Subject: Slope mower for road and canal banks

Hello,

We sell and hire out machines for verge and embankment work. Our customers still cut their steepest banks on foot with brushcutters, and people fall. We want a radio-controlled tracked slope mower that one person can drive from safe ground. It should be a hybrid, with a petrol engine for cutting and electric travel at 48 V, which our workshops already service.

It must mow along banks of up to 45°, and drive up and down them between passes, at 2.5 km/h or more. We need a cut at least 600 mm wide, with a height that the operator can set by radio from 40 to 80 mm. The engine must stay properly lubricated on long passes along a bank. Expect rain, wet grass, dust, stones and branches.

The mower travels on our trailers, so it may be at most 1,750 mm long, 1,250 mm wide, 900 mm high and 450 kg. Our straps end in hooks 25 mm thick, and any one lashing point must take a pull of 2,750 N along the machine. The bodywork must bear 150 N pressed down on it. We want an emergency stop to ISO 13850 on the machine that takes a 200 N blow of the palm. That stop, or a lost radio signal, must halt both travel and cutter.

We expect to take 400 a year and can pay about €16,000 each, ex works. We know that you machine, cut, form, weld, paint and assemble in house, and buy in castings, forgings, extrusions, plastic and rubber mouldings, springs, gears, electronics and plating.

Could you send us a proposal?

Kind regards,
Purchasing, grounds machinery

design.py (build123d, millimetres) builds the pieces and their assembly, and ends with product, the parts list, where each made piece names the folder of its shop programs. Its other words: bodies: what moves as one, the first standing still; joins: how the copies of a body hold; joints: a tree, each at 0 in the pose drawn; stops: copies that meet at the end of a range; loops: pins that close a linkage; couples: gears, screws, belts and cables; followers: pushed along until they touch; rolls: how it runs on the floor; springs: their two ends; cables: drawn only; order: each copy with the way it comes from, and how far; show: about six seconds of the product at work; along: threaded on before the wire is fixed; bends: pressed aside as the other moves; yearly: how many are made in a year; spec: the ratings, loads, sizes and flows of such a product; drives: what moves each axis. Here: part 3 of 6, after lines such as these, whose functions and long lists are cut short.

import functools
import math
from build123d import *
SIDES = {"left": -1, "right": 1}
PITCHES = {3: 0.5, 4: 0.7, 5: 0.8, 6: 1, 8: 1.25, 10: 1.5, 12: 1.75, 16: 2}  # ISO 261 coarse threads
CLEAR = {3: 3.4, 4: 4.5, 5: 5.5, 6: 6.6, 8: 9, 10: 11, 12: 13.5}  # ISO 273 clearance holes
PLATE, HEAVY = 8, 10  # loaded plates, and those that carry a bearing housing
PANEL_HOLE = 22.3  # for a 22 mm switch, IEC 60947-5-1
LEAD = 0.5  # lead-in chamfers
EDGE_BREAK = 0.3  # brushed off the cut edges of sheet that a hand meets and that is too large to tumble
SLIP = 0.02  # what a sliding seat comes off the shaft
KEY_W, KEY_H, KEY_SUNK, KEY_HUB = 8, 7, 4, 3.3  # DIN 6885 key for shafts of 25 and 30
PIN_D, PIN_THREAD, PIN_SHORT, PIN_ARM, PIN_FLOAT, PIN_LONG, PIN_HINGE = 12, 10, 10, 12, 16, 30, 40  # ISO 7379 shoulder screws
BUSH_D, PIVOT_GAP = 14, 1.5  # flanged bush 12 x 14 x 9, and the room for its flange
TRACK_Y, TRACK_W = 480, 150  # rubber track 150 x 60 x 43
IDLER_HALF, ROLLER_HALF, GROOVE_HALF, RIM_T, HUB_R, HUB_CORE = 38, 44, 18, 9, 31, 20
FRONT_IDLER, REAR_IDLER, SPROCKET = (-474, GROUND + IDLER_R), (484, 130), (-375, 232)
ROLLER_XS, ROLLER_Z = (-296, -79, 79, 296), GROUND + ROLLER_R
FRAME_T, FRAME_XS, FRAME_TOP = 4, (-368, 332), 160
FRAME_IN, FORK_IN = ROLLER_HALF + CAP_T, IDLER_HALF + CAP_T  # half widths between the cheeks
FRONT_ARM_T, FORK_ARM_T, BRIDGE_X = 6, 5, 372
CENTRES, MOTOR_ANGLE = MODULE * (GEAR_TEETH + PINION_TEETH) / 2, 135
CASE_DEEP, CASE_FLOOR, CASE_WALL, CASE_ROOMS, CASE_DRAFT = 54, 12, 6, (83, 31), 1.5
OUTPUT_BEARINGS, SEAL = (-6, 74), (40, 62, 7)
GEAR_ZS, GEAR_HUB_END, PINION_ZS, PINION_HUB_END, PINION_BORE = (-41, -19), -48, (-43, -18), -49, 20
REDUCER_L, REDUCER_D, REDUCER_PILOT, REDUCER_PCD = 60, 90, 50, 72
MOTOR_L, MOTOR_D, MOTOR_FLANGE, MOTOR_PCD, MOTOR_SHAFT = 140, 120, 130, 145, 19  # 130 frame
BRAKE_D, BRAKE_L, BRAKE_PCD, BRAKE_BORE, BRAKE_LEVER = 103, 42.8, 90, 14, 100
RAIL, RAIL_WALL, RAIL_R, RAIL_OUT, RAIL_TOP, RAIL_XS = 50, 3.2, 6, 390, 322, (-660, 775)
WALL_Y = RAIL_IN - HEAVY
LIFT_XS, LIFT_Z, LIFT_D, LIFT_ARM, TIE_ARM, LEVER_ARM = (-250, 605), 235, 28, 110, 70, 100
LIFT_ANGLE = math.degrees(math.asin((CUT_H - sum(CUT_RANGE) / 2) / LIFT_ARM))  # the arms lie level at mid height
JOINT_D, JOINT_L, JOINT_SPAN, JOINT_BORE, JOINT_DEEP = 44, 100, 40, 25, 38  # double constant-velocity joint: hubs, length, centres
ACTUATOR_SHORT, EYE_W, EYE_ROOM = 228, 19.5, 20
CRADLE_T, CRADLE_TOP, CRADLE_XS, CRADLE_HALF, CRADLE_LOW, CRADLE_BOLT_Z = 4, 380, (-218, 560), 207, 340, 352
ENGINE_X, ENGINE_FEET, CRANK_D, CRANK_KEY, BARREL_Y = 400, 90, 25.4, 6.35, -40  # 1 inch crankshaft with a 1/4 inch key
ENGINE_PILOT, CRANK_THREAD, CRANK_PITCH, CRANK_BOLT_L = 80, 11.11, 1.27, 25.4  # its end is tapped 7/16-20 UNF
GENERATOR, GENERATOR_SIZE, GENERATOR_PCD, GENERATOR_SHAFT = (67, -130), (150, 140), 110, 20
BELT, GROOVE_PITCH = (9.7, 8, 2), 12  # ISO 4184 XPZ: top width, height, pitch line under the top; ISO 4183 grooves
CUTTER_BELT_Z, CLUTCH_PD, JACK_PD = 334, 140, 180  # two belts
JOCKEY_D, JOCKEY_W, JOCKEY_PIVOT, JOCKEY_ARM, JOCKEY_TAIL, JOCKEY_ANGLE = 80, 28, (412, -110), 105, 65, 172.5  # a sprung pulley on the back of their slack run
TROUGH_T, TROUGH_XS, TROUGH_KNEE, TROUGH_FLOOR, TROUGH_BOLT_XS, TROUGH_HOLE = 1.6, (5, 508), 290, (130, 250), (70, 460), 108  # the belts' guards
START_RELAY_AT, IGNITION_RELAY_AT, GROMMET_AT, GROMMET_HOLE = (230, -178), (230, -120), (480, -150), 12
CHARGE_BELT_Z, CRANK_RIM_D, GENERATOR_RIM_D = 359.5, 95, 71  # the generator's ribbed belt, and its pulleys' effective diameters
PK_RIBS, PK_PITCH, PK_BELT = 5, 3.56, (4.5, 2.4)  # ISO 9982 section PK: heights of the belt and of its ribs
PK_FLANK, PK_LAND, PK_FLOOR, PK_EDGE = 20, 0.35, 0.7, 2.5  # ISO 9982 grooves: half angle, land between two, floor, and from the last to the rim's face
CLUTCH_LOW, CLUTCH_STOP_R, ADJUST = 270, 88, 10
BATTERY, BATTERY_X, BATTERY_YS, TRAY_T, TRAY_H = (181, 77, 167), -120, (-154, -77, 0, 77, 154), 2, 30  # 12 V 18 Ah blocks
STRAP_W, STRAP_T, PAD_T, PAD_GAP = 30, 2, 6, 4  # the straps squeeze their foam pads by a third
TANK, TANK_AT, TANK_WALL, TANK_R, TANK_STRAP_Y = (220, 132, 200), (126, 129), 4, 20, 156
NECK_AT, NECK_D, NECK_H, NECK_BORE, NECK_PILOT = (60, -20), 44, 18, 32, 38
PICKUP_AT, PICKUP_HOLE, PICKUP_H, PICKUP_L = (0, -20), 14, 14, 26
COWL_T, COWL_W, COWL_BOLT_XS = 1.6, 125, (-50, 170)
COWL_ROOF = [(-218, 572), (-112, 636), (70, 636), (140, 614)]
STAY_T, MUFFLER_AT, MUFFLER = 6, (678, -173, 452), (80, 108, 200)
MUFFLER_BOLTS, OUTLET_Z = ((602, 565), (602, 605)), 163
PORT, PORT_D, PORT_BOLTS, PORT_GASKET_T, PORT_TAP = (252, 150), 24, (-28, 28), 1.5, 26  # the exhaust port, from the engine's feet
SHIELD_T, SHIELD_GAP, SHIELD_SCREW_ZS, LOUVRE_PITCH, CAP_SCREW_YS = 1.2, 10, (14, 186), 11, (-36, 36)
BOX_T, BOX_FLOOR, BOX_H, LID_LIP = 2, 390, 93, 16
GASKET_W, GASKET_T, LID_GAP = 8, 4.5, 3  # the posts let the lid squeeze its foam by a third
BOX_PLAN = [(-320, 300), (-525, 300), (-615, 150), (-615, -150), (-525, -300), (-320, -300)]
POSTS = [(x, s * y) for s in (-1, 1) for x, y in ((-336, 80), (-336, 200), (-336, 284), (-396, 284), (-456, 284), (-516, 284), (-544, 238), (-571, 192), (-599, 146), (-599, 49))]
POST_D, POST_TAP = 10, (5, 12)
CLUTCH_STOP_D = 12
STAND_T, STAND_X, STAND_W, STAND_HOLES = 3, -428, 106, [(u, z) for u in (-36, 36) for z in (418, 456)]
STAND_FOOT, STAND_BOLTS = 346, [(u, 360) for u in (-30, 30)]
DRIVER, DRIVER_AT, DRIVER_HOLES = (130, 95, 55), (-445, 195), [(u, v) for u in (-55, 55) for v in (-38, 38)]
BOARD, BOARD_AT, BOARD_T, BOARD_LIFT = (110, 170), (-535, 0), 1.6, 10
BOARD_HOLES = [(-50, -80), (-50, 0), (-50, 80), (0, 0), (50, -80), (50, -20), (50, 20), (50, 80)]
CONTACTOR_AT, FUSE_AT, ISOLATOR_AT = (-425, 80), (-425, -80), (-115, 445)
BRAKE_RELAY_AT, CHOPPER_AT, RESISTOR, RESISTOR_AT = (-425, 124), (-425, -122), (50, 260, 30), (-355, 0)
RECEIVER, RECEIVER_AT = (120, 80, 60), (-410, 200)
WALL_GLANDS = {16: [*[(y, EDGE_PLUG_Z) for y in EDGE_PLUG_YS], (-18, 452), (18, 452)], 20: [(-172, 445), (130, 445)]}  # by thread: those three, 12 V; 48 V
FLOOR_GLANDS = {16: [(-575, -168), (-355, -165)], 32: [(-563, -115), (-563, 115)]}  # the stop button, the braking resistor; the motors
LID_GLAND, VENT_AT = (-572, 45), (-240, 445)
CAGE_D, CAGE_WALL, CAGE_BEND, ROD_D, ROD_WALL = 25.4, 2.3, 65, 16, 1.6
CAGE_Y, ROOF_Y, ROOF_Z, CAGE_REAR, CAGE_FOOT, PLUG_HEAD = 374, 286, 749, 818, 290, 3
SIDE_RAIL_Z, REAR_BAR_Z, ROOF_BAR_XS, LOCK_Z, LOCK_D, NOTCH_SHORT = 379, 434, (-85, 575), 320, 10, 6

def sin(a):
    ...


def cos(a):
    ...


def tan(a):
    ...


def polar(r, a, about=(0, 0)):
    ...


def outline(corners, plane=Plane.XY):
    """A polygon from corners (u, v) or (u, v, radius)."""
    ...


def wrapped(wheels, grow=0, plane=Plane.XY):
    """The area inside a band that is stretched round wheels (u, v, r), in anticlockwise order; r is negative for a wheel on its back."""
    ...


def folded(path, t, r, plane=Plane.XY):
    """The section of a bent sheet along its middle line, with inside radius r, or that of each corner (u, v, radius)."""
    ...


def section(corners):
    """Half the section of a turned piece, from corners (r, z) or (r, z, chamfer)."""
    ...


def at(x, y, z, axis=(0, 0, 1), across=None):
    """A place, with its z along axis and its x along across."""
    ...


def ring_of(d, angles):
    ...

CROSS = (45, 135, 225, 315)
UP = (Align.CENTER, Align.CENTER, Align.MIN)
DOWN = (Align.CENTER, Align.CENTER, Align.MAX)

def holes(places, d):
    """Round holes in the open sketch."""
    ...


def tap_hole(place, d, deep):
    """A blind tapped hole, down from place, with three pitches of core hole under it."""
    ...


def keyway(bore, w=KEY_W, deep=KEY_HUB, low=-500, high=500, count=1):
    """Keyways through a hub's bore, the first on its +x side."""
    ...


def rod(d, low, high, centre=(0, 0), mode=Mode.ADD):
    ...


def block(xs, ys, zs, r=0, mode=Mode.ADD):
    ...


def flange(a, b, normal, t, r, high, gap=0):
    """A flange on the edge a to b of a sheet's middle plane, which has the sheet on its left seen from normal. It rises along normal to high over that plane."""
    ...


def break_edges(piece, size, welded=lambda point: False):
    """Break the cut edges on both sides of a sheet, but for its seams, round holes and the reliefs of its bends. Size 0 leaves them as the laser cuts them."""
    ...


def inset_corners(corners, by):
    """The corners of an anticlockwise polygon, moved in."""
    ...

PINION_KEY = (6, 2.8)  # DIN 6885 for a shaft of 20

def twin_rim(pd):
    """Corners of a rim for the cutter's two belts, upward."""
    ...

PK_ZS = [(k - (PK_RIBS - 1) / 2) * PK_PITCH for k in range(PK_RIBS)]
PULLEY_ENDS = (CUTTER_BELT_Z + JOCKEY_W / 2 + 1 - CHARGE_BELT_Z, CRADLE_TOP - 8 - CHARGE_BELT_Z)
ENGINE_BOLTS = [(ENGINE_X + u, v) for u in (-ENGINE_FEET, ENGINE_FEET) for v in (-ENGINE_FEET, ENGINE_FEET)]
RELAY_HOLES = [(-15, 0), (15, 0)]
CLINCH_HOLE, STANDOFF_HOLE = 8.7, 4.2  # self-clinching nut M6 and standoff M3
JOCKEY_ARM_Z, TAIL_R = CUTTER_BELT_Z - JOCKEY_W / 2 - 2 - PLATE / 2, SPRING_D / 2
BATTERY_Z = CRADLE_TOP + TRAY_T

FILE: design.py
def make_cowl(edge=EDGE_BREAK):
    """A side wall on the cradle's right flange, with a roof of three flanges over batteries and tank."""
    y, (front, rear), sill = COWL_T / 2, (COWL_BOLT_XS[0] - 25, COWL_BOLT_XS[1] + 25), BATTERY_Z + BATTERY[2] + 8
    with BuildPart() as cowl:
        extrude(outline([*COWL_ROOF, (rear, 540, 10), (rear, CRADLE_LOW, 6), (front, CRADLE_LOW, 6), (front, sill, 20), (COWL_ROOF[0][0], sill, 4)], Plane.XZ), -COWL_T)
        for a, b in zip(COWL_ROOF[1:], COWL_ROOF):
            flange((a[0], y, a[1]), (b[0], y, b[1]), (0, -1, 0), COWL_T, COWL_T, COWL_W, 1.5)
        with Locations(*[at(x, 0, CRADLE_BOLT_Z, (0, 1, 0)) for x in COWL_BOLT_XS]):
            Cylinder(CLEAR[6] / 2, 4 * COWL_T, mode=Mode.SUBTRACT)
        with Locations(at(TROUGH_BOLT_XS[0], 0, CRADLE_LOW, (0, 1, 0))):
            Box(40, 2 * (CRADLE_BOLT_Z - CRADLE_LOW + 15), 4 * COWL_T, mode=Mode.SUBTRACT)  # for the belt guard's tab
        break_edges(cowl, edge)
    return cowl.part


def make_muffler_shield(edge=EDGE_BREAK):
    """Round three sides of the muffler, whose underside is z = 0."""
    deep, wide, high = MUFFLER
    x, y = deep / 2 + SHIELD_GAP + SHIELD_T / 2, wide / 2 + SHIELD_GAP + SHIELD_T / 2
    rows = lambda count: [30 + k * LOUVRE_PITCH for k in range(count)]
    with BuildPart() as shield:
        extrude(folded([(-deep / 2, -y), (x, -y), (x, y), (0, y)], SHIELD_T, 10, Plane.XY.offset(-6)), high + 4)
        with BuildSketch(Plane.YZ.offset(x)):
            with Locations(*[(v, z) for v in (-23, 23) for z in rows(10)]):
                SlotOverall(38, 5)
            with Locations((0, OUTLET_Z)):
                Circle(26)
            with Locations(*[(v, z) for v in (-36, 36) for z in SHIELD_SCREW_ZS]):
                Circle(CLEAR[5] / 2)
        extrude(amount=2 * SHIELD_T, both=True, mode=Mode.SUBTRACT)
        with BuildSketch(Plane.XZ):
            with Locations(*[(4, z) for z in rows(15)]):
                SlotOverall(44, 5)
        extrude(amount=2 * y, mode=Mode.SUBTRACT)
        break_edges(shield, edge)
    return shield.part


# ================================================================ control box
BOX_TOP = BOX_FLOOR + BOX_H + LID_GAP  # the lid's underside
BOX_HALF, BOX_REAR = BOX_PLAN[0][1], BOX_PLAN[0][0]
GLAND_PLAY, SEAM_GAP = 0.2, 0.15
DRIVER_SCREWS = [(DRIVER_AT[0] + u, s * DRIVER_AT[1] + v) for s in SIDES.values() for u, v in DRIVER_HOLES]
SWITCHGEAR_SCREWS = [(x + u, y) for x, y in (CONTACTOR_AT, FUSE_AT, BRAKE_RELAY_AT, CHOPPER_AT) for u in (-30, 30)]
RESISTOR_HOLES = [(0, v) for v in (-120, 120)]
RESISTOR_SCREWS = [(RESISTOR_AT[0] + u, RESISTOR_AT[1] + v) for u, v in RESISTOR_HOLES]
BOARD_SCREWS = [(BOARD_AT[0] + u, BOARD_AT[1] + v) for u, v in BOARD_HOLES]
RECEIVER_SCREWS = [(RECEIVER_AT[0] + u, RECEIVER_AT[1]) for u in (-45, 45)]


def pan(corners, low, normal, high):
    """A sheet of the box on the plan corners, with a flange along each edge. Beyond their bends the flanges reach on until they meet."""
    flat, inside = inset_corners(corners, 2 * BOX_T), inset_corners(corners, BOX_T)
    extrude(outline(flat, Plane.XY.offset(low)), BOX_T)
    for k in range(len(flat)):
        a, b = (flat[k - 1], flat[k])[::normal]
        flange((*a, low + BOX_T / 2), (*b, low + BOX_T / 2), (0, 0, normal), BOX_T, BOX_T, high - BOX_T / 2, 0.5)
        way = math.degrees(math.atan2(inside[k][1] - inside[k - 1][1], inside[k][0] - inside[k - 1][0]))
        ends = [polar(SEAM_GAP, way, inside[k - 1]), polar(-SEAM_GAP, way, inside[k])]
        wall = outline([*ends, *[polar(BOX_T, way - 90, end) for end in ends[::-1]]], Plane.XY.offset(low + BOX_T / 2 + normal * 2 * BOX_T))
        extrude(wall, normal * (high - 2.5 * BOX_T))


def make_control_box():
    with BuildPart() as box:
        pan(BOX_PLAN, BOX_FLOOR, 1, BOX_H)  # its six corners are welded tight, down into the reliefs of the bends; the beads are left out
        with BuildSketch(Plane.XY.offset(BOX_FLOOR)):
            for places, d in ((DRIVER_SCREWS + SWITCHGEAR_SCREWS + RESISTOR_SCREWS, CLEAR[5]), (BOARD_SCREWS, STANDOFF_HOLE), (POSTS, POST_D + 0.2), *[(places, d + GLAND_PLAY) for d, places in FLOOR_GLANDS.items()]):
                with Locations(*places):
                    Circle(d / 2)
        extrude(amount=BOX_T, mode=Mode.SUBTRACT)
        with BuildSketch(Plane.YZ.offset(BOX_REAR)):
            for places, d in (([ISOLATOR_AT], PANEL_HOLE), ([VENT_AT], 16 + GLAND_PLAY), *[(places, d + GLAND_PLAY) for d, places in WALL_GLANDS.items()]):
                with Locations(*places):
                    Circle(d / 2)
        extrude(amount=-BOX_T, mode=Mode.SUBTRACT)
        with Locations(*[at(STAND_X + u, 0, z, (0, 1, 0)) for u, z in STAND_HOLES]):
            Cylinder(CLINCH_HOLE / 2, 3 * BOX_HALF, mode=Mode.SUBTRACT)
    return box.part


def make_box_lid(edge=EDGE_BREAK):
    with BuildPart() as lid:
        pan(inset_corners(BOX_PLAN, BOX_T / 2 - GASKET_W / 2 - 2 * BOX_T), BOX_TOP, -1, LID_LIP)
        with BuildSketch(Plane.XY.offset(BOX_TOP)):
            for places, d in ((POSTS + RECEIVER_SCREWS, CLEAR[5]), ([LID_GLAND], 16 + GLAND_PLAY)):
                with Locations(*places):
                    Circle(d / 2)
        extrude(amount=BOX_T, mode=Mode.SUBTRACT)
        break_edges(lid, edge)
    return lid.part


POST_L = BOX_H + LID_GAP


def make_lid_post():
    """It stands in a hole of the floor, and is welded tight from below."""
    with BuildPart() as post:
        Cylinder(POST_D / 2, POST_L, align=UP)
        tap_hole(Pos(0, 0, POST_L), *POST_TAP)
    return post.part


def make_box_stand():
    """From the drive wall's inner face up to the side of the box."""
    wall, side = WALL_Y - STAND_T / 2, BOX_HALF + STAND_T / 2
    with BuildPart() as stand:
        extrude(folded([(wall, STAND_FOOT), (wall, BOX_FLOOR), (side, BOX_FLOOR), (side, BOX_TOP - LID_LIP)], STAND_T, STAND_T, Plane.YZ), STAND_W / 2, both=True)
        with Locations(*[at(u, side, z, (0, 1, 0)) for u, z in STAND_HOLES]):
            Cylinder(CLEAR[6] / 2, 2 * STAND_T, mode=Mode.SUBTRACT)
        with Locations(*[at(u, wall, z, (0, 1, 0)) for u, z in STAND_BOLTS]):
            Cylinder(CLEAR[8] / 2, 2 * STAND_T, mode=Mode.SUBTRACT)
    return stand.part


def make_control_board():
    with BuildPart() as board:
        with BuildSketch():
            Rectangle(*BOARD)
            holes(BOARD_HOLES, 3.2)
        extrude(amount=BOARD_T)
    return board.part


# ================================================================ standard parts; a screw bears on z = 0 and points down
FLANGE_HEADS = {6: (10, 6.6, 14.2), 8: (13, 8.1, 18), 10: (15, 9.2, 22.3), 12: (16, 11.5, 26.6)}  # DIN 6921: flats, height, flange
SET_SCREW_L = 10
HEX_HEADS, NUTS = {8: (13, 5.3), 10: (16, 6.4), 12: (18, 7.5), 16: (24, 10)}, {6: (10, 5.2, 7), 10: (16, 8.4, 8.4), 12: (18, 10.8, 14.4), 16: (24, 14.8, 14.8)}


def hexagon(flats, low, high, mode=Mode.ADD):
    extrude(outline([polar(flats / 2 / cos(30), 60 * k) for k in range(6)], Plane.XY.offset(low)), high - low, mode=mode)


def shank(d, length):
    revolve(section([(0, -length), (d / 2, -length, 0.6 * PITCHES[d]), (d / 2, 0), (0, 0)]), Axis.Z)


@functools.cache
def make_flange_bolt(d, length):
    flats, high, flange_d = FLANGE_HEADS[d]
    with BuildPart() as bolt:
        shank(d, length)
        revolve(section([(0, 0), (flange_d / 2, 0), (flange_d / 2, 0.15 * d), (flats / 2 - 1, 0.33 * d), (0, 0.33 * d)]), Axis.Z)
        hexagon(flats, 0, high)
    return bolt.part


@functools.cache
def make_hex_bolt(d, length):
    with BuildPart() as bolt:
        shank(d, length)
        hexagon(HEX_HEADS[d][0], 0, HEX_HEADS[d][1])
    return bolt.part


def make_crank_bolt():
    with BuildPart() as bolt:
        revolve(section([(0, -CRANK_BOLT_L), (CRANK_THREAD / 2, -CRANK_BOLT_L, 0.8), (CRANK_THREAD / 2, 0), (11.9, 0), (11.9, 1.8), (7, 3.8), (0, 3.8)]), Axis.Z)
        hexagon(15.9, 0, 9.9)
    return bolt.part


SOCKET_HEADS = {("ISO4762", 5): (8.5, 5, 4), ("ISO4762", 8): (13, 8, 6), ("ISO7380", 8): (14, 4.4, 5), ("ISO7380", 5): (9.5, 2.75, 3), ("ISO7380", 3): (5.7, 1.65, 2)}


@functools.cache
def make_screw(standard, d, length):
    head, high, socket = SOCKET_HEADS[standard, d]
    with BuildPart() as screw:
        shank(d, length)
        revolve(section([(0, 0), (head / 2, 0), (head / 2, high, high * (0.1 if standard == "ISO4762" else 0.7)), (0, high)]), Axis.Z)
        hexagon(socket, 0.45 * high, high, Mode.SUBTRACT)
    return screw.part


def make_sunk_screw():
    with BuildPart() as screw:  # ISO 10642 M6 x 20
        revolve(section([(0, -20), (3, -20, 0.6), (3, -3.72), (6.72, 0), (0, 0)]), Axis.Z)
        hexagon(4, -2.5, 0, Mode.SUBTRACT)
    return screw.part


@functools.cache
def make_nut(d):
    flats, high, collar = NUTS[d]
    with BuildPart() as nut:
        hexagon(flats, 0, high)
        rod(0.9 * flats, 0, collar)
        rod(d, 0, collar, mode=Mode.SUBTRACT)
    return nut.part


@functools.cache
def make_flange_nut(d):
    flats, _, flange_d = FLANGE_HEADS[d]
    with BuildPart() as nut:
        rod(flange_d, 0, 0.15 * d)
        hexagon(flats, 0, d)
        rod(d, 0, d, mode=Mode.SUBTRACT)
    return nut.part


@functools.cache
def make_ring(bore, outside, high):
    """A washer, a bearing's ring or a standoff."""
    with BuildPart() as ring:
        rod(outside, 0, high)
        rod(bore, 0, high, mode=Mode.SUBTRACT)
    return ring.part


def make_inner_ring(size):
    bore, outside, wide = size
    return make_ring(bore, round(bore + 0.32 * (outside - bore), 1), wide)


def make_outer_ring(size):
    """With its balls and seals, which stand back from the faces."""
    bore, outside, wide = size
    inside, land = round(bore + 0.32 * (outside - bore), 1) / 2 + 0.05, outside / 2 - 0.12 * (outside - bore)
    with BuildPart() as ring:
        revolve(section([(inside, 0.4), (land, 0.4), (land, 0), (outside / 2, 0, 0.3), (outside / 2, wide, 0.3), (land, wide), (land, wide - 0.4), (inside, wide - 0.4)]), Axis.Z)
    return ring.part


@functools.cache
def make_shoulder_screw(length):
    """The shoulder's end seats on z = 0."""
    with BuildPart() as screw:
        shank(PIN_THREAD, 16)
        revolve(section([(0, 0), (PIN_D / 2 - 0.02, 0, 0.3), (PIN_D / 2 - 0.02, length), (0, length)]), Axis.Z)
        rod(18, length, length + 8)
        hexagon(6, length + 3, length + 8, Mode.SUBTRACT)
    return screw.part


def make_bush():
    with BuildPart() as bush:
        revolve(section([(PIN_D / 2, -PLATE), (BUSH_D / 2, -PLATE, LEAD), (BUSH_D / 2, 0), (10, 0), (10, 1), (PIN_D / 2, 1)]), Axis.Z)
    return bush.part


@functools.cache
def make_key(length, w=KEY_W, h=KEY_H):
    with BuildPart() as key:
        with BuildSketch():
            SlotOverall(length, w)
        extrude(amount=h)
        chamfer(key.faces().sort_by(Axis.Z)[0].edges() + key.faces().sort_by(Axis.Z)[-1].edges(), 0.3)
    return key.part


def key_place(d, z, sunk=KEY_SUNK):
    """In a shaft along z, on its +x side."""
    return at(d / 2 - sunk, 0, z, (1, 0, 0), (0, 0, 1))


CIRCLIPS = {20: (19, 1.2, 4, 2.6, 2, 4, 3.6), 30: (28.6, 1.5, 5, 3.5, 2, 4, 4.2)}  # DIN 471: groove, thickness, lug, back, plier hole, lug's width, gap


def make_circlip(d):
    groove, thick, lug, back, hole, wide, gap = CIRCLIPS[d]
    inner, across, hanging = groove / 2, (gap + wide) / 2, (Align.CENTER, Align.MAX)
    with BuildPart() as clip:
        with BuildSketch() as flat:
            with Locations((0, 0.2 * back)):
                Circle(inner + 0.8 * back)
            with Locations((-across, -0.6 * inner), (across, -0.6 * inner)):
                Rectangle(wide, inner + lug, align=hanging)
            Circle(inner + lug, mode=Mode.INTERSECT)
            Circle(inner, mode=Mode.SUBTRACT)
            Rectangle(gap, inner + 2 * lug, align=hanging, mode=Mode.SUBTRACT)
            fillet(flat.vertices(), 0.15 * back)
            holes([(way * across, -math.sqrt((inner + lug - hole) ** 2 - across ** 2)) for way in (-1, 1)], hole)
        extrude(amount=thick)
    return clip.part


def make_set_screw():
    with BuildPart() as screw:  # ISO 4026 M8 x 10
        revolve(section([(0, -SET_SCREW_L), (4, -SET_SCREW_L, 0.6), (4, 0), (0, 0)]), Axis.Z)
        hexagon(4, -3.9, 0, Mode.SUBTRACT)
    return screw.part


def make_shaft_seal():
    r, outside, wide = SEAL[0] / 2, SEAL[1] / 2, SEAL[2]
    with BuildPart() as seal:
        revolve(section([(r, 1.5), (r + 3, 1), (r + 3, wide - 2), (outside - 2, wide - 2), (outside - 2, 0), (outside, 0, 0.5), (outside, wide), (r + 1.5, wide), (r, 2.5)]), Axis.Z)
    return seal.part


def make_dowel(d, length):
    with BuildPart() as dowel:
        revolve(section([(0, 0), (d / 2, 0, LEAD), (d / 2, length, LEAD), (0, length)]), Axis.Z)
    return dowel.part


def make_clinch_nut():
    with BuildPart() as nut:
        revolve(section([(3, -0.9), (CLINCH_HOLE / 2, -0.9), (CLINCH_HOLE / 2, 0), (5.5, 0), (5.5, 4), (3, 4)]), Axis.Z)
    return nut.part


GLANDS = {16: (19, 23, 5.5, 7, 10, 22, 5), 20: (25, 27, 6.5, 8, 13, 26, 6), 32: (36, 33, 8, 10, 7.2, 41, 7)}  # flats, height, hexagon, thread, bore; the locknut's flats and thickness
FOUR_HOLES = [(u, v) for u in (-4.5, 4.5) for v in (-4.5, 4.5)]  # in the largest one's sealing insert


def make_gland(d):
    """Body, sealing ring and dome nut, from the wall's outer face."""
    flats, high, collar, entry, bore, *_ = GLANDS[d]
    with BuildPart() as gland:
        revolve(section([(0, -entry), (d / 2, -entry, 0.7), (d / 2, 0), (flats / 2 - 0.5, 0), (flats / 2 - 0.5, high, 3.5), (0, high)]), Axis.Z)
        hexagon(flats, 1, collar)
        hexagon(flats, collar + 1, 0.64 * high)
        for place in FOUR_HOLES if d == 32 else [(0, 0)]:
            rod(bore, -entry, high, place, Mode.SUBTRACT)
    return gland.part


def make_gland_nut(d):
    flats, high = GLANDS[d][-2:]
    with BuildPart() as nut:
        hexagon(flats, 0, high)
        rod(d, 0, high, mode=Mode.SUBTRACT)
    return nut.part


def make_vent_plug():
    flats, _, collar, entry, *_ = GLANDS[16]
    with BuildPart() as vent:
        revolve(section([(0, -entry), (8, -entry, 0.7), (8, 0), (9, 0), (9, 9, 1.5), (0, 9)]), Axis.Z)
        hexagon(flats, 1, collar)
    return vent.part


def make_lid_gasket():
    """At its free thickness; the wall's edge sinks into it."""
    with BuildPart() as gasket:
        for way, mode in ((-1, Mode.ADD), (1, Mode.SUBTRACT)):
            extrude(outline(inset_corners(BOX_PLAN, BOX_T / 2 + way * GASKET_W / 2), Plane.XY.offset(BOX_TOP - GASKET_T)), GASKET_T, mode=mode)
    return gasket.part


def make_pad(length):
    """At its free thickness, down from the strap."""
    with BuildPart() as pad:
        Box(length, STRAP_W, PAD_T, align=DOWN)
    return pad.part


P_CLIP_BORE, P_CLIP_R, P_CLIP_LEGS, P_CLIP_REACH = 10, 7.8, 2, 14.5


def make_p_clip():
    """About its screw; the harness runs along y."""
    with BuildPart() as clip:
        block((-P_CLIP_REACH, 7.5), (-7.5, 7.5), (0, P_CLIP_LEGS), 1)
        rod(6.4, 0, P_CLIP_LEGS, mode=Mode.SUBTRACT)
        with Locations(at(-P_CLIP_REACH, 0, P_CLIP_R, (0, 1, 0))):
            Cylinder(P_CLIP_R - 0.5, 17.4)
            Cylinder(P_CLIP_BORE / 2, 17.4, mode=Mode.SUBTRACT)
    return clip.part


LEAD_CLIP_H = 5


def make_lead_clip():
    """It sticks on with z = 0; the lead runs along x."""
    with BuildPart() as clip:
        block((-9.5, 9.5), (-9.5, 9.5), (0, 2), 2)
        with Locations(at(0, 0, LEAD_CLIP_H, (1, 0, 0))):
            Cylinder(4, 10)
            Cylinder(2.5, 10, mode=Mode.SUBTRACT)
    return clip.part

def make_tube_plug():
    """Its fins bend in the tube."""
    outside, fin = RAIL / 2, RAIL / 2 - RAIL_WALL + 0.4
    square = lambda half, zs, r, mode=Mode.ADD: block((-half, half), (-half, half), zs, r, mode)
    with BuildPart() as plug:
        square(outside, (0, 1.5), RAIL_R)
        square(fin - 2, (-12, 0), 2)
        for z in (-4, -7.5, -11):
            square(fin, (z, z + 0.8), RAIL_R - RAIL_WALL + 0.4)
        square(fin - 3.4, (-12, 0), 1, Mode.SUBTRACT)
    return plug.part


def make_hoop_plug():
    """Its fins bend in the tube's bore."""
    core, fin = CAGE_D / 2 - CAGE_WALL - 1.5, CAGE_D / 2 - CAGE_WALL + 0.4
    fins = [corner for z in (-2, -4.5, -7) for corner in ((core, z), (fin, z), (fin, z - 0.5), (core, z - 1))]
    with BuildPart() as plug:
        revolve(section([(0, PLUG_HEAD), (CAGE_D / 2, PLUG_HEAD, 1.5), (CAGE_D / 2, 0), (core, 0), *fins, (core - 1.5, -8), (core - 1.5, 0), (0, 0)]), Axis.Z)
    return plug.part


def make_lock_pin():
    with BuildPart() as pin:
        revolve(section([(0, -48), (LOCK_D / 2 - 0.03, -48, 1), (LOCK_D / 2 - 0.03, 0), (7, 0), (7, 2.5), (11, 8), (11, 16, 2), (4, 16), (4, 19), (0, 19)]), Axis.Z)
    return pin.part


def make_belt(*pulleys):
    """Round pulleys (x, y, pitch diameter), in anticlockwise order."""
    wide, high, pitch_h = BELT
    wheels, foot = [(x, y, pd / 2) for x, y, pd in pulleys], wide / 2 - high * tan(19)
    with BuildPart() as band:
        extrude(wrapped(wheels, pitch_h), wide / 2, both=True)
        extrude(wrapped(wheels, pitch_h - high), foot, both=True, mode=Mode.SUBTRACT)
        for way in (-1, 1):
            loft([wrapped(wheels, pitch_h - high, Plane.XY.offset(way * foot)), wrapped(wheels, pitch_h, Plane.XY.offset(way * wide / 2))], ruled=True, mode=Mode.SUBTRACT)
    return band.part


def make_ribbed_belt(*pulleys):
    """Round pulleys (x, y, effective diameter), in anticlockwise order."""
    (high, rib), root = PK_BELT, PK_LAND / 2 / tan(PK_FLANK)
    wheels, tip = [(x, y, d / 2) for x, y, d in pulleys], PK_PITCH / 2 - rib * tan(PK_FLANK)
    inside = [*[(r, middle + z) for middle in PK_ZS for r, z in ((root, -PK_PITCH / 2), (root - rib, -tip), (root - rib, tip))], (root, PK_RIBS * PK_PITCH / 2)]
    with BuildPart() as band:
        extrude(wrapped(wheels, root - rib + high), PK_RIBS * PK_PITCH / 2, both=True)
        loft([wrapped(wheels, r, Plane.XY.offset(z)) for r, z in inside], ruled=True, mode=Mode.SUBTRACT)
    return band.part


def make_jockey_pulley():
    """With its bearing's outer ring, about the belts' middle."""
    r, half = JOCKEY_D / 2, JOCKEY_W / 2
    with BuildPart() as pulley:
        revolve(section([(9.05, -4.5), (r - 2, -4.5), (r - 2, -half), (r, -half), (r, half), (r - 2, half), (r - 2, 4.5), (9.05, 4.5)]), Axis.Z)
    return pulley.part


JOCKEY_HUB = (JOCKEY_ARM_Z + PLATE / 2 - CUTTER_BELT_Z, 6)


def make_jockey_hub():
    """The bearing's inner ring with its spacer."""
    low, high = JOCKEY_HUB
    with BuildPart() as hub:
        revolve(section([(5.1, low), (11, low), (11, -4.6), (9, -4.6), (9, 4.6), (11, 4.6), (11, high), (5.1, high)]), Axis.Z)
    return hub.part


def make_lead_grommet():
    """The cradle's top is z = 0."""
    r = GROMMET_HOLE / 2
    with BuildPart() as grommet:
        revolve(outline([(3, -CRADLE_T - 2.5), (r, -CRADLE_T - 2.5), (r + 1, -CRADLE_T), (r, -CRADLE_T), (r, 0), (r + 2, 0), (r + 2, 2, 1), (3, 2)], Plane.XZ), Axis.Z)
    return grommet.part


# ================================================================ bought units of the travel drives; z runs outboard, and each seats on z = 0
PINION_SEAT = (PINION_HUB_END + CASE_DEEP + PLATE, PINION_ZS[1] + CASE_DEEP + PLATE)
MOTOR_SCREWS, BRAKE_SCREWS = ring_of(MOTOR_PCD, CROSS), ring_of(BRAKE_PCD, (90, 210, 330))
MOTOR_PILOT, MOTOR_NOSE, MOTOR_FLANGE_T = 110, 30, 10


def square_flange(low, high):
    half, cut = MOTOR_FLANGE / 2, 15
    extrude(outline([(s * u, s * v) for s in (1, -1) for u, v in ((half, cut - half), (half, half - cut), (half - cut, half), (cut - half, half))], Plane.XY.offset(low)), high - low)


def make_reducer_case():
    with BuildPart() as case:
        rod(REDUCER_D, -REDUCER_L, 0)
        rod(REDUCER_PILOT - 0.04, 0, 5)
        square_flange(-REDUCER_L, 15 - REDUCER_L)
        rod(MOTOR_PILOT, -REDUCER_L, 3.5 - REDUCER_L, mode=Mode.SUBTRACT)
        rod(30.1, -REDUCER_L, 5, mode=Mode.SUBTRACT)
        rod(61, -24.1, -13.9, mode=Mode.SUBTRACT)
        rod(44, -40.1, -31.9, mode=Mode.SUBTRACT)
        for place in ring_of(REDUCER_PCD, CROSS):
            rod(6, -13.5, 0, place, Mode.SUBTRACT)
        for place in MOTOR_SCREWS:
            rod(8, -REDUCER_L, 15 - REDUCER_L, place, Mode.SUBTRACT)
    return case.part


def make_reducer_output():
    """Planet carrier and shaft, with its key and circlip groove."""
    low, high = PINION_SEAT
    with BuildPart() as output:
        rod(60, -24, -14)
        rod(12.2, -24, -15, mode=Mode.SUBTRACT)
        rod(30, -14, low)
        rod(PINION_BORE - SLIP, low, high + 4)
        add(make_ring(19, 22, 1.3).moved(Pos(0, 0, high)), mode=Mode.SUBTRACT)
        add(make_key(28, PINION_KEY[0], 6).moved(key_place(PINION_BORE, (low + high) / 2, 3.5)))
    return output.part


def make_reducer_input():
    """The sun gear, with its keyed sleeve."""
    with BuildPart() as sleeve:
        rod(30, 4 - REDUCER_L, -24.1)
        rod(12, -24.1, -15.1)
        rod(43, -40, -32)
        rod(MOTOR_SHAFT, -REDUCER_L, MOTOR_NOSE + 1 - REDUCER_L, mode=Mode.SUBTRACT)
        keyway(MOTOR_SHAFT, *PINION_KEY, -REDUCER_L, MOTOR_NOSE + 1 - REDUCER_L)
    return sleeve.part


def make_motor_stator():
    with BuildPart() as stator:
        rod(MOTOR_D, -MOTOR_L, 0)
        square_flange(-MOTOR_FLANGE_T, 0)
        rod(MOTOR_PILOT - 0.04, 0, 3)
        block((0, MOTOR_D / 2 + 22), (-22, 22), (12 - MOTOR_L, 56 - MOTOR_L), 3)  # the leads' box
        rod(MOTOR_D - 14, 16 - MOTOR_L, -16, mode=Mode.SUBTRACT)
        add(make_ring(76, MOTOR_D - 14, 76).moved(Pos(0, 0, -108)))  # wound stack
        rod(25.1, -MOTOR_L, 3, mode=Mode.SUBTRACT)
        for place in MOTOR_SCREWS:
            rod(CLEAR[8], -MOTOR_FLANGE_T, 0, place, Mode.SUBTRACT)
        for place in BRAKE_SCREWS:
            rod(5, -MOTOR_L, 10 - MOTOR_L, place, Mode.SUBTRACT)
    return stator.part


def make_motor_rotor():
    with BuildPart() as rotor:
        rod(75, -108, -32)
        rod(34, 16.1 - MOTOR_L, -16.1)
        rod(25, 0.5 - MOTOR_L, 3)
        rod(MOTOR_SHAFT - SLIP, 3, MOTOR_NOSE)
        rod(BRAKE_BORE - SLIP, -MOTOR_L - 22, 1 - MOTOR_L)
        add(make_key(20, PINION_KEY[0], 6).moved(key_place(MOTOR_SHAFT, 18, 3.5)))
        add(make_key(16, 5, 5).moved(key_place(BRAKE_BORE, -MOTOR_L - 11, 3)))
    return rotor.part


def make_brake_body():
    """Friction plate, sealed housing with coil, springs and armature, and the lever that latches it open for towing; from the motor's rear face up."""
    r, middle = BRAKE_D / 2, BRAKE_L / 2
    with BuildPart() as body:
        rod(BRAKE_D, 0, BRAKE_L)
        rod(BRAKE_PCD - 9, 4, 11.1, mode=Mode.SUBTRACT)
        rod(31, 0, BRAKE_L - 3, mode=Mode.SUBTRACT)
        with BuildSketch(Plane.XY.offset(middle - 6)):
            Circle(r + 5)
            Circle(r + 1, mode=Mode.SUBTRACT)
            with Locations((6, 0)):
                Rectangle(2 * r, 3 * r, align=(Align.MAX, Align.CENTER), mode=Mode.INTERSECT)
            with Locations((0, -r), (0, r)):
                Rectangle(8, 6)
        extrude(amount=12)  # the lever's yoke, in its rest position
        with Locations(at(-r - 3, 0, middle, (-1, 0, 0))):
            Cylinder(4, BRAKE_LEVER - r - 3, align=UP)
        with Locations(at(-BRAKE_LEVER, 0, middle, (1, 0, 0))):
            Cylinder(8, 18, align=UP)
        for place in BRAKE_SCREWS:
            rod(5.3, 0, BRAKE_L, place, Mode.SUBTRACT)
    return body.part


def make_brake_disc():
    with BuildPart() as disc:
        rod(BRAKE_PCD - 11, 4.05, 11)
        rod(30, 1, 20)
        rod(BRAKE_BORE, 0, 20, mode=Mode.SUBTRACT)
        keyway(BRAKE_BORE, 5, 2.3)
    return disc.part


# ================================================================ other bought units
def make_actuator_body():
    """From its rear pin along z, the pins along y, the motor at +x."""
    with BuildPart() as body:
        extrude(wrapped([(0, 0, 13), (0, 22, 13)], 0, Plane.XZ), EYE_W / 2, both=True)
        extrude(wrapped([(0, 0, 20), (42, 0, 20)], 0, Plane.XY.offset(20)), 36)
        rod(34, 56, ACTUATOR_SHORT - 32)
        rod(38, 56, 140, (42, 0))
        rod(18.1, 58, ACTUATOR_SHORT, mode=Mode.SUBTRACT)
        with Locations(at(0, 0, 0, (0, 1, 0))):
            Cylinder(PIN_D / 2 + 0.05, 2 * EYE_W, mode=Mode.SUBTRACT)
    return body.part


def make_actuator_rod():
    """From its front pin."""
    with BuildPart() as ram:
        rod(18, 58 - ACTUATOR_SHORT, -10)
        extrude(wrapped([(0, -10, 12), (0, 0, 12)], 0, Plane.XZ), EYE_W / 2, both=True)
        with Locations(at(0, 0, 0, (0, 1, 0))):
            Cylinder(PIN_D / 2 + 0.05, 2 * EYE_W, mode=Mode.SUBTRACT)
    return ram.part


# Two ball joints in one bell share the tilt. Stars, cages and boots are drawn about their own centre, with z toward their shaft's bearings.
JOINT_BALL, JOINT_CAGE, JOINT_SLIDER, JOINT_BELL, BELL_END = 27, 32, 35, 39, 8  # radii, and how far the bell reaches past each centre
STAR_END, SET_SCREW_Z = (JOINT_L - JOINT_SPAN) / 2, 23


def make_joint_bell():
    """Both outer races, about their middle. The upper one is straight, so that its cage can plunge."""
    half, race = JOINT_SPAN / 2 + BELL_END, JOINT_CAGE + 0.05
    with BuildPart() as bell:
        rod(2 * JOINT_BELL, -half, half)
        with Locations((0, 0, -JOINT_SPAN / 2)):
            Sphere(race, mode=Mode.SUBTRACT)
        rod(2 * JOINT_SLIDER + 0.1, 2, half, mode=Mode.SUBTRACT)
        rod(2 * JOINT_BALL + 4, -half, half, mode=Mode.SUBTRACT)
    return bell.part


def make_joint_star():
    """The inner race on its keyed hub."""
    with BuildPart() as star:
        Sphere(JOINT_BALL)
        rod(3 * JOINT_BALL, -JOINT_BALL, -10, mode=Mode.SUBTRACT)
        revolve(section([(0, 0), (JOINT_D / 2, 0), (JOINT_D / 2, STAR_END, 1), (0, STAR_END)]), Axis.Z)
        rod(JOINT_BORE, -JOINT_BALL, STAR_END, mode=Mode.SUBTRACT)
        keyway(JOINT_BORE)
        with Locations(at(0, 0, SET_SCREW_Z, (-1, 0, 0))):
            Cylinder(4, JOINT_D, align=UP, mode=Mode.SUBTRACT)
    return star.part


def make_joint_cage():
    """With its balls."""
    with BuildPart() as cage:
        Sphere(JOINT_CAGE)
        Sphere(JOINT_BALL + 0.05, mode=Mode.SUBTRACT)
        rod(3 * JOINT_CAGE, -7, 7, mode=Mode.INTERSECT)
    return cage.part


def make_joint_slider():
    with BuildPart() as slider:
        rod(2 * JOINT_SLIDER, -6, 6)
        Sphere(JOINT_CAGE + 0.05, mode=Mode.SUBTRACT)
    return slider.part


def make_joint_boot():
    """A rolling diaphragm, with its crimped bands on bell and hub."""
    bell, hub, t = JOINT_BELL, JOINT_D / 2, 2
    with BuildPart() as boot:
        revolve(outline([(bell, 1), (bell + t, 1), (bell + t, BELL_END + 3, 2), (bell - 7, 18.5, 3), (hub, 18.5), (hub, 16.5), (bell - 7.8, 16.5, 1), (bell, BELL_END + 2, 1)], Plane.XZ), Axis.Z)
    return boot.part


CRANK_LOW, FAN_Z = CLUTCH_LOW + 0.5 - CRADLE_TOP, 278
HEAD_X, HEAD_Y = 278, BARREL_Y - 62


def make_port_gasket():
    with BuildPart() as gasket:
        for z in PORT_BOLTS:
            extrude(wrapped([(0, 0, 18), (0, z, 10)], 0, Plane.XZ), PORT_GASKET_T)
        for d, z in ((PORT_D, 0), *[(CLEAR[8], z) for z in PORT_BOLTS]):
            with Locations(at(0, 0, z, (0, -1, 0))):
                Cylinder(d / 2, PORT_GASKET_T, align=UP, mode=Mode.SUBTRACT)
    return gasket.part


def make_engine_block():
    """Sump, crankcase, finned barrel and head; the feet stand on z = 0."""
    with BuildPart() as engine:
        block((-112, 112), (-112, 112), (0, 62), 24)
        block((-105, 105), (-105, 105), (62, 200), 45)
        block((90, HEAD_X), (BARREL_Y - 46, BARREL_Y + 46), (72, 196), 10)
        for x in range(112, 210, 14):
            block((x, x + 4), (BARREL_Y - 62, BARREL_Y + 62), (56, 200))
        block((216, HEAD_X), (BARREL_Y - 62, BARREL_Y + 62), (56, 200), 8)
        rod(ENGINE_PILOT, -6, 0)
        rod(35.1, -6, 200, mode=Mode.SUBTRACT)
        rod(150, 70.9, 170.1, mode=Mode.SUBTRACT)
        for x, y in ENGINE_BOLTS:
            rod(8, 0, 20, (x - ENGINE_X, y), Mode.SUBTRACT)
        for d, z in ((PORT_D, 0), *[(8, z) for z in PORT_BOLTS]):
            with Locations(at(PORT[0], HEAD_Y, PORT[1] + z, (0, 1, 0))):
                Cylinder(d / 2, PORT_TAP, align=UP, mode=Mode.SUBTRACT)
    return engine.part


def make_engine_crankshaft():
    """With its key, crank webs, flywheel and turning fan screen."""
    with BuildPart() as crank:
        rod(CRANK_D - SLIP, CRANK_LOW, -8)
        rod(35, -8, FAN_Z)
        rod(120, 71, 170)
        rod(200, 206, 250)
        revolve(outline([(0, FAN_Z), (112, FAN_Z), (110, FAN_Z + 12, 8), (0, FAN_Z + 16)], Plane.XZ), Axis.Z)
        with BuildSketch(Plane.XY.offset(FAN_Z + 8)):
            with PolarLocations(68, 24):
                Rectangle(60, 6)
        extrude(amount=10, mode=Mode.SUBTRACT)
        add(make_key(92, CRANK_KEY, CRANK_KEY).moved(key_place(CRANK_D, -58, 3.5)))
        rod(CRANK_THREAD, CRANK_LOW, CRANK_LOW + 28, mode=Mode.SUBTRACT)
    return crank.part


def make_engine_shroud():
    with BuildPart() as shroud:
        revolve(outline([(0, 200), (162, 200), (160, FAN_Z - 2, 22), (0, FAN_Z - 2)], Plane.XZ), Axis.Z)
        block((60, HEAD_X), (BARREL_Y - 66, BARREL_Y + 66), (200, 262), 14)
        rod(206, 200, FAN_Z, mode=Mode.SUBTRACT)
    return shroud.part


def make_engine_head_cover():
    with BuildPart() as cover:
        block((HEAD_X, HEAD_X + 44), (BARREL_Y - 62, BARREL_Y + 66), (112, 268))
        fillet(cover.edges().filter_by(lambda e: e.center().X > HEAD_X + 1), 16)
    return cover.part


def make_engine_air_cleaner():
    with BuildPart() as cleaner:
        block((110, 260), (BARREL_Y + 66, BARREL_Y + 126), (120, 199), 18)
        block((216, 250), (BARREL_Y + 62, BARREL_Y + 70), (140, 180))
        chamfer(cleaner.edges().group_by(Axis.Z)[-1], 4)
    return cleaner.part


def make_engine_carburettor():
    with BuildPart() as carburettor:
        block((10, 56), (-170, -105), (140, 178), 5)
        rod(46, 104, 140, (33, -145))  # float bowl
        rod(16, 88, 104, (33, -145))  # fuel solenoid
        rod(22, 178, 192, (33, -150))
        with Locations(at(70, -140, 160, (1, 0, 0))):
            Cylinder(15, 40)
    return carburettor.part


def make_engine_fuel_pump():
    with BuildPart() as pump:
        with Locations(at(118, BARREL_Y - 66, 226, (0, -1, 0))):
            Cylinder(8, 62, align=UP)
        with Locations(at(118, BARREL_Y - 140, 226, (0, -1, 0))):
            Cylinder(25, 26)
        add(make_engine_shroud(), mode=Mode.SUBTRACT)
    return pump.part


def make_engine_starter():
    with BuildPart() as starter:
        rod(68, 72, 184, (-52, -142))
        rod(34, 96, 160, (-8, -160))  # solenoid
        block((-60, -10), (-150, -105), (160, 198), 4)
    return starter.part


def make_engine_oil_filter():
    with BuildPart() as can:
        with Locations(at(-20, -112, 34, (0, -1, 0))):
            Cylinder(28, 66, align=UP)
        fillet(can.edges().sort_by(Axis.Y)[0], 8)
    return can.part


def make_muffler():
    """With its flanged header pipe, two tubes for the flange's bolts, its lug for the stay, its outlet and the seats for shield and cap."""
    (deep, wide, high), (x, y, z) = MUFFLER, MUFFLER_AT
    u, face, w = ENGINE_X + PORT[0] - x, HEAD_Y - PORT_GASKET_T - y, CRADLE_TOP + PORT[1] - z
    with BuildPart() as muffler:
        block((-deep / 2, deep / 2), (-wide / 2, wide / 2), (0, high), 5)
        block((MUFFLER_BOLTS[0][0] - 14 - x, 1 - deep / 2), (-CRADLE_HALF - y, 12 - CRADLE_HALF - y), (MUFFLER_BOLTS[0][1] - 14 - z, MUFFLER_BOLTS[1][1] + 14 - z))
        for rise in PORT_BOLTS:
            extrude(wrapped([(u, w, 18), (u, w + rise, 10)], 0, Plane.XZ.offset(-face)), PLATE)
        for outside, bore, rise, depth in ((PORT_D + 3, PORT_D, 0, wide / 2), *[(14, CLEAR[8], rise, 2 * wide) for rise in PORT_BOLTS]):
            with Locations(at(u, face, w + rise, (0, -1, 0))):
                Cylinder(outside / 2, face - wide / 2 + 1, align=UP)
                Cylinder(bore / 2, depth, align=UP, mode=Mode.SUBTRACT)
        with Locations(at(deep / 2, 0, OUTLET_Z, (1, 0, 0))):
            Cylinder(23, SHIELD_GAP + 5, align=UP)
            Cylinder(12, 2 * SHIELD_GAP + 10, mode=Mode.SUBTRACT)
        with Locations(*[at(deep / 2 - 2, v, w, (1, 0, 0)) for v in (-36, 36) for w in SHIELD_SCREW_ZS], *[Pos(0, v, high - 2) for v in CAP_SCREW_YS]):
            Cylinder(6, SHIELD_GAP + 2, align=UP)
            Cylinder(2.5, SHIELD_GAP + 2, align=UP, mode=Mode.SUBTRACT)
        with Locations(*[at(u - x, -CRADLE_HALF - y, w - z, (0, 1, 0)) for u, w in MUFFLER_BOLTS]):
            Cylinder(4, 12, align=UP, mode=Mode.SUBTRACT)
    return muffler.part


def make_muffler_cap():
    """Pressed, with round edges; it shuts the top of the shield."""
    deep, wide, high = MUFFLER
    with BuildPart() as cap:
        for grow, mode in ((SHIELD_T, Mode.ADD), (0, Mode.SUBTRACT)):
            x, y = deep / 2 + SHIELD_GAP + grow, wide / 2 + SHIELD_GAP + grow
            with BuildPart(mode=mode) as dome:
                block((-deep / 2 - 2 - grow, x), (-y, y), (high - 1.5, high + SHIELD_GAP + grow), 10 + grow)
                fillet(dome.edges().group_by(Axis.Z)[-1], 9 + grow)
        for y in CAP_SCREW_YS:
            rod(CLEAR[5], high, high + 2 * SHIELD_GAP, (0, y), Mode.SUBTRACT)
    return cap.part


def make_clutch_rotor():
    """Hub, rotor, armature and pulley, drawn engaged, about the belts' middle."""
    rim, low = twin_rim(CLUTCH_PD), CLUTCH_LOW - CUTTER_BELT_Z
    with BuildPart() as rotor:
        revolve(section([(CRANK_D / 2, low), (23, low), (23, low + 2), (20, low + 2), (20, low + 26), (70, low + 26, 2), (70, rim[0][1] - 4, 2), (40, rim[0][1] - 4), (40, rim[0][1]), *rim,
                         (20, rim[-1][1]), (20, CHARGE_BELT_Z + PULLEY_ENDS[0] - CUTTER_BELT_Z), (CRANK_D / 2, CHARGE_BELT_Z + PULLEY_ENDS[0] - CUTTER_BELT_Z)]), Axis.Z)
        keyway(CRANK_D, CRANK_KEY, 3.2)
    return rotor.part


def make_clutch_field():
    """Coil and brake; the tab's slot takes the stop."""
    with BuildPart() as field:
        rod(132, 2.1, 25.9)
        extrude(wrapped([(0, 0, 40), (CLUTCH_STOP_R + 2, 0, 13)], 0, Plane.XY.offset(2.1)), 5)
        rod(40.1, 0, 26, mode=Mode.SUBTRACT)
        extrude(wrapped([(CLUTCH_STOP_R + way * 2, 0, CLUTCH_STOP_D / 2 + 0.25) for way in (-1, 1)]), 10, mode=Mode.SUBTRACT)
    return field.part


def make_generator_case():
    half, high = GENERATOR_SIZE[0] / 2, GENERATOR_SIZE[1]
    with BuildPart() as case:
        block((-half, half), (-half, half), (0, high), 16)
        rod(100, high, high + 14)
        rod(91, 19.9, high - 19.9, mode=Mode.SUBTRACT)
        rod(25.1, 0, 20, mode=Mode.SUBTRACT)
        for place in ring_of(GENERATOR_PCD, CROSS):
            rod(8, 0, 16, place, Mode.SUBTRACT)
    return case.part


def make_generator_rotor():
    low = CHARGE_BELT_Z + PULLEY_ENDS[0] + 0.5 - CRADLE_TOP
    with BuildPart() as rotor:
        rod(90, 20, GENERATOR_SIZE[1] - 20)
        rod(25, -8, 20)
        rod(GENERATOR_SHAFT - SLIP, low, -8)
        add(make_key(18, PINION_KEY[0], 6).moved(key_place(GENERATOR_SHAFT, -19, 3.5)))
        rod(10, low, low + 20, mode=Mode.SUBTRACT)
    return rotor.part


TERMINAL_X, TERMINAL_D, TERMINAL_H, FUSE_L, FUSE_H = 72, 12, 6, 32, 24


def make_battery():
    long, wide, high = BATTERY
    with BuildPart() as battery:
        block((-long / 2, long / 2), (-wide / 2, wide / 2), (0, high), 3)
        chamfer(battery.edges().group_by(Axis.Z)[0], 2.5)
        for x in (-TERMINAL_X, TERMINAL_X):
            rod(TERMINAL_D, high, high + TERMINAL_H, (x, 0))
            rod(5, high - TERMINAL_H, high + TERMINAL_H, (x, 0), Mode.SUBTRACT)
    return battery.part


def make_terminal_boot():
    with BuildPart() as boot:
        grip = TERMINAL_D / 2 - 0.3
        revolve(outline([(grip, 0), (14, 0), (12, 16, 5), (0, 16), (0, 12), (grip, 12)], Plane.XZ), Axis.Z)
    return boot.part


def make_terminal_fuse():
    """A fuse or a shunt in its cover, on a battery's post; its other stud lies at +x."""
    with BuildPart() as fuse:
        block((-12, FUSE_L + 12), (-13, 13), (1, FUSE_H), 6)
        rod(TERMINAL_D + 0.2, 0, TERMINAL_H, mode=Mode.SUBTRACT)
        rod(CLEAR[5], 0, FUSE_H, mode=Mode.SUBTRACT)
        rod(10, TERMINAL_H + 2, FUSE_H, mode=Mode.SUBTRACT)
    return fuse.part


def make_pickup_grommet():
    """The tank's top is z = 0."""
    r, bore = PICKUP_HOLE / 2, 4.5
    with BuildPart() as grommet:
        revolve(outline([(bore, -TANK_WALL - 3), (r, -TANK_WALL - 3), (r + 1, -TANK_WALL - 0.5), (r, -TANK_WALL - 0.5), (r, 0), (r + 3, 0), (r + 3, 3, 1), (bore, 3)], Plane.XZ), Axis.Z)
    return grommet.part


def make_fuel_pickup():
    """Its stem squeezes the grommet by a fifth; the hose's nipple points to -y."""
    low = TANK_WALL + 6 - TANK[2]
    with BuildPart() as pickup:
        rod(14, 3, PICKUP_H + 6)
        rod(10, -TANK_WALL - 6, 3)
        rod(8, low, 0)
        rod(5, low, PICKUP_H + 3, mode=Mode.SUBTRACT)
        with Locations(at(0, -3, PICKUP_H, (0, -1, 0))):
            Cylinder(3.5, PICKUP_L - 3, align=UP)
        with Locations(at(0, 0, PICKUP_H, (0, -1, 0))):
            Cylinder(2.2, PICKUP_L, align=UP, mode=Mode.SUBTRACT)
    return pickup.part


def make_filler_neck():
    """Its flange is spun onto the tank's top, z = 0."""
    with BuildPart() as neck:
        revolve(section([(NECK_BORE / 2, -TANK_WALL), (NECK_PILOT / 2 - 0.1, -TANK_WALL, LEAD), (NECK_PILOT / 2 - 0.1, 0), (NECK_D / 2 + 4, 0), (NECK_D / 2 + 4, 3, 1), (NECK_D / 2, 3),
                         (NECK_D / 2, NECK_H, 1), (NECK_BORE / 2, NECK_H, 1)]), Axis.Z)
    return neck.part


def make_filler_cap():
    """On the top of the neck, with its seal and vent."""
    with BuildPart() as cap:
        revolve(outline([(NECK_D / 2, -14), (28, -14), (27, 6, 3), (8, 6), (8, 10, 2), (0, 10), (0, 0), (NECK_D / 2, 0)], Plane.XZ), Axis.Z)
        with PolarLocations(29, 12):
            Cylinder(3, 40, mode=Mode.SUBTRACT)
    return cap.part


def cased_unit(size, screws, r=4):
    """A bought electrical unit that stands on z = 0 and is screwed from below with M5."""
    with BuildPart() as unit:
        block((-size[0] / 2, size[0] / 2), (-size[1] / 2, size[1] / 2), (0, size[2]), r)
        for place in screws:
            rod(5, 0, 10, place, Mode.SUBTRACT)
    return unit.part


def make_motor_driver():
    with BuildPart() as driver:
        add(cased_unit((*DRIVER[:2], DRIVER[2] - 14), DRIVER_HOLES))
        for y in range(-40, 41, 10):
            block((-DRIVER[0] / 2 + 4, DRIVER[0] / 2 - 26), (y - 1.5, y + 1.5), (DRIVER[2] - 14, DRIVER[2]))
        for y in range(-32, 33, 16):
            rod(8, DRIVER[2] - 14, DRIVER[2] - 6, (DRIVER[0] / 2 - 12, y))  # supply and phase studs
    return driver.part


SWITCHGEAR_HOLES = [(-30, 0), (30, 0)]


def make_contactor():
    with BuildPart() as contactor:
        add(cased_unit((76, 44, 12), SWITCHGEAR_HOLES))
        rod(44, 12, 56)
        for x in (-12, 12):
            rod(8, 56, 64, (x, 0))
        block((-12, 12), (-3, 3), (56, 60))  # pre-charge resistor
    return contactor.part


def make_fuse_holder():
    with BuildPart() as holder:
        add(cased_unit((80, 32, 26), SWITCHGEAR_HOLES))
        for x in (-26, 26):
            rod(8, 26, 36, (x, 0))
        block((-26, 26), (-8, 8), (26, 31))
    return holder.part


def make_switch_unit():
    """The case of the brakes' relay, and of the braking chopper."""
    return cased_unit((76, 32, 32), SWITCHGEAR_HOLES)


def make_braking_resistor():
    """In a ribbed aluminium case; it hangs under the box's floor."""
    wide, long, high = RESISTOR
    with BuildPart() as resistor:
        add(cased_unit((wide, long, high - 6), RESISTOR_HOLES, 2))
        for x in range(-20, 21, 10):
            block((x - 1.5, x + 1.5), (-long / 2, long / 2), (high - 6, high))
    return resistor.part


def make_engine_relay():
    return cased_unit((44, 30, 34), RELAY_HOLES)


def make_receiver():
    with BuildPart() as receiver:
        add(cased_unit(RECEIVER, [(x - RECEIVER_AT[0], 0) for x, _ in RECEIVER_SCREWS], 6))
        rod(9, RECEIVER[2], RECEIVER[2] + 60, (40, -20))  # aerial
    return receiver.part


STOP_TRAVEL = 4  # the head latches down until it is pulled out again


def make_stop_body():
    """Its collar seats on z = 0."""
    with BuildPart() as body:
        revolve(outline([(0, -44), (11, -44), (11, 0), (14.75, 0), (14.75, 11, 1.2), (9, 11), (9, 3), (0, 3)], Plane.XZ), Axis.Z)
    return body.part


def make_stop_head():
    with BuildPart() as head:
        revolve(outline([(0, 3 + STOP_TRAVEL), (8.95, 3 + STOP_TRAVEL), (8.95, 20), (20, 20, 1.5), (20, 34, 9), (0, 34)], Plane.XZ), Axis.Z)
    return head.part


ISOLATOR_HALF, ISOLATOR_DEEP = 22, 50


def make_isolator_body():
    """Behind the wall, whose outer face is z = 0. Its neck carries the sealing ring."""
    with BuildPart() as body:
        block((-ISOLATOR_HALF, ISOLATOR_HALF), (-ISOLATOR_HALF, ISOLATOR_HALF), (-ISOLATOR_DEEP, -BOX_T), 4)
        rod(22, -BOX_T, 11)
        rod(8, -10, 11, mode=Mode.SUBTRACT)
        rod(20.1, -16.1, -9.9, mode=Mode.SUBTRACT)
    return body.part


def make_isolator_spindle():
    """With its contact cam, which is captive in the body, and the square for the knob."""
    with BuildPart() as spindle:
        rod(20, -16, -10)
        rod(7.9, -10, 11.1)
        block((-2.5, 2.5), (-2.5, 2.5), (11.1, 23))
    return spindle.part


def make_isolator_knob():
    with BuildPart() as knob:
        rod(24, 11.1, 16)
        block((-5, 5), (-20, 20), (16, 30), 4)
        block((-2.48, 2.48), (-2.48, 2.48), (11, 24), mode=Mode.SUBTRACT)
    return knob.part


# ================================================================ places
X, Y, Z = Vector(1, 0, 0), Vector(0, 1, 0), Vector(0, 0, 1)
LR = list(SIDES.values())
WHEELS = [(*FRONT_IDLER, IDLER_HALF, FORK_IN + FRONT_ARM_T), (*REAR_IDLER, IDLER_HALF, FORK_IN + FORK_ARM_T),
          *[(x, ROLLER_Z, ROLLER_HALF, FRAME_IN + FRAME_T) for x in ROLLER_XS]]  # x, z, half the hub, half the width over the cheeks
WHEEL_ENDS = [(at(x, s * TRACK_Y, z, (0, way, 0)), half, cheek) for s in LR for x, z, half, cheek in WHEELS for way in (-1, 1)]
DRIVES = [at(SPROCKET[0], s * WALL_Y, SPROCKET[1], (0, s, 0), (cos(MOTOR_ANGLE), 0, sin(MOTOR_ANGLE))) for s in LR]
OUTPUTS = [place * Rot(0, 0, 180) for place in DRIVES]
REDUCERS = [place * Pos(CENTRES, 0, -CASE_DEEP - PLATE) for place in DRIVES]
MOTORS = [place * Pos(0, 0, -REDUCER_L) for place in REDUCERS]
MOTOR_XZ = polar(CENTRES, MOTOR_ANGLE, SPROCKET)
FLIP = Rot(180, 0, 0)
TURNED = {-1: Rot(0, 0, 180), 1: Rot(0, 0, 0)}
TIE_PINS = [polar(TIE_ARM, 90 + LIFT_ANGLE, (x, LIFT_Z)) for x in LIFT_XS]
LEVER_PIN = polar(LEVER_ARM, 90 + LIFT_ANGLE, (LIFT_XS[0], LIFT_Z))
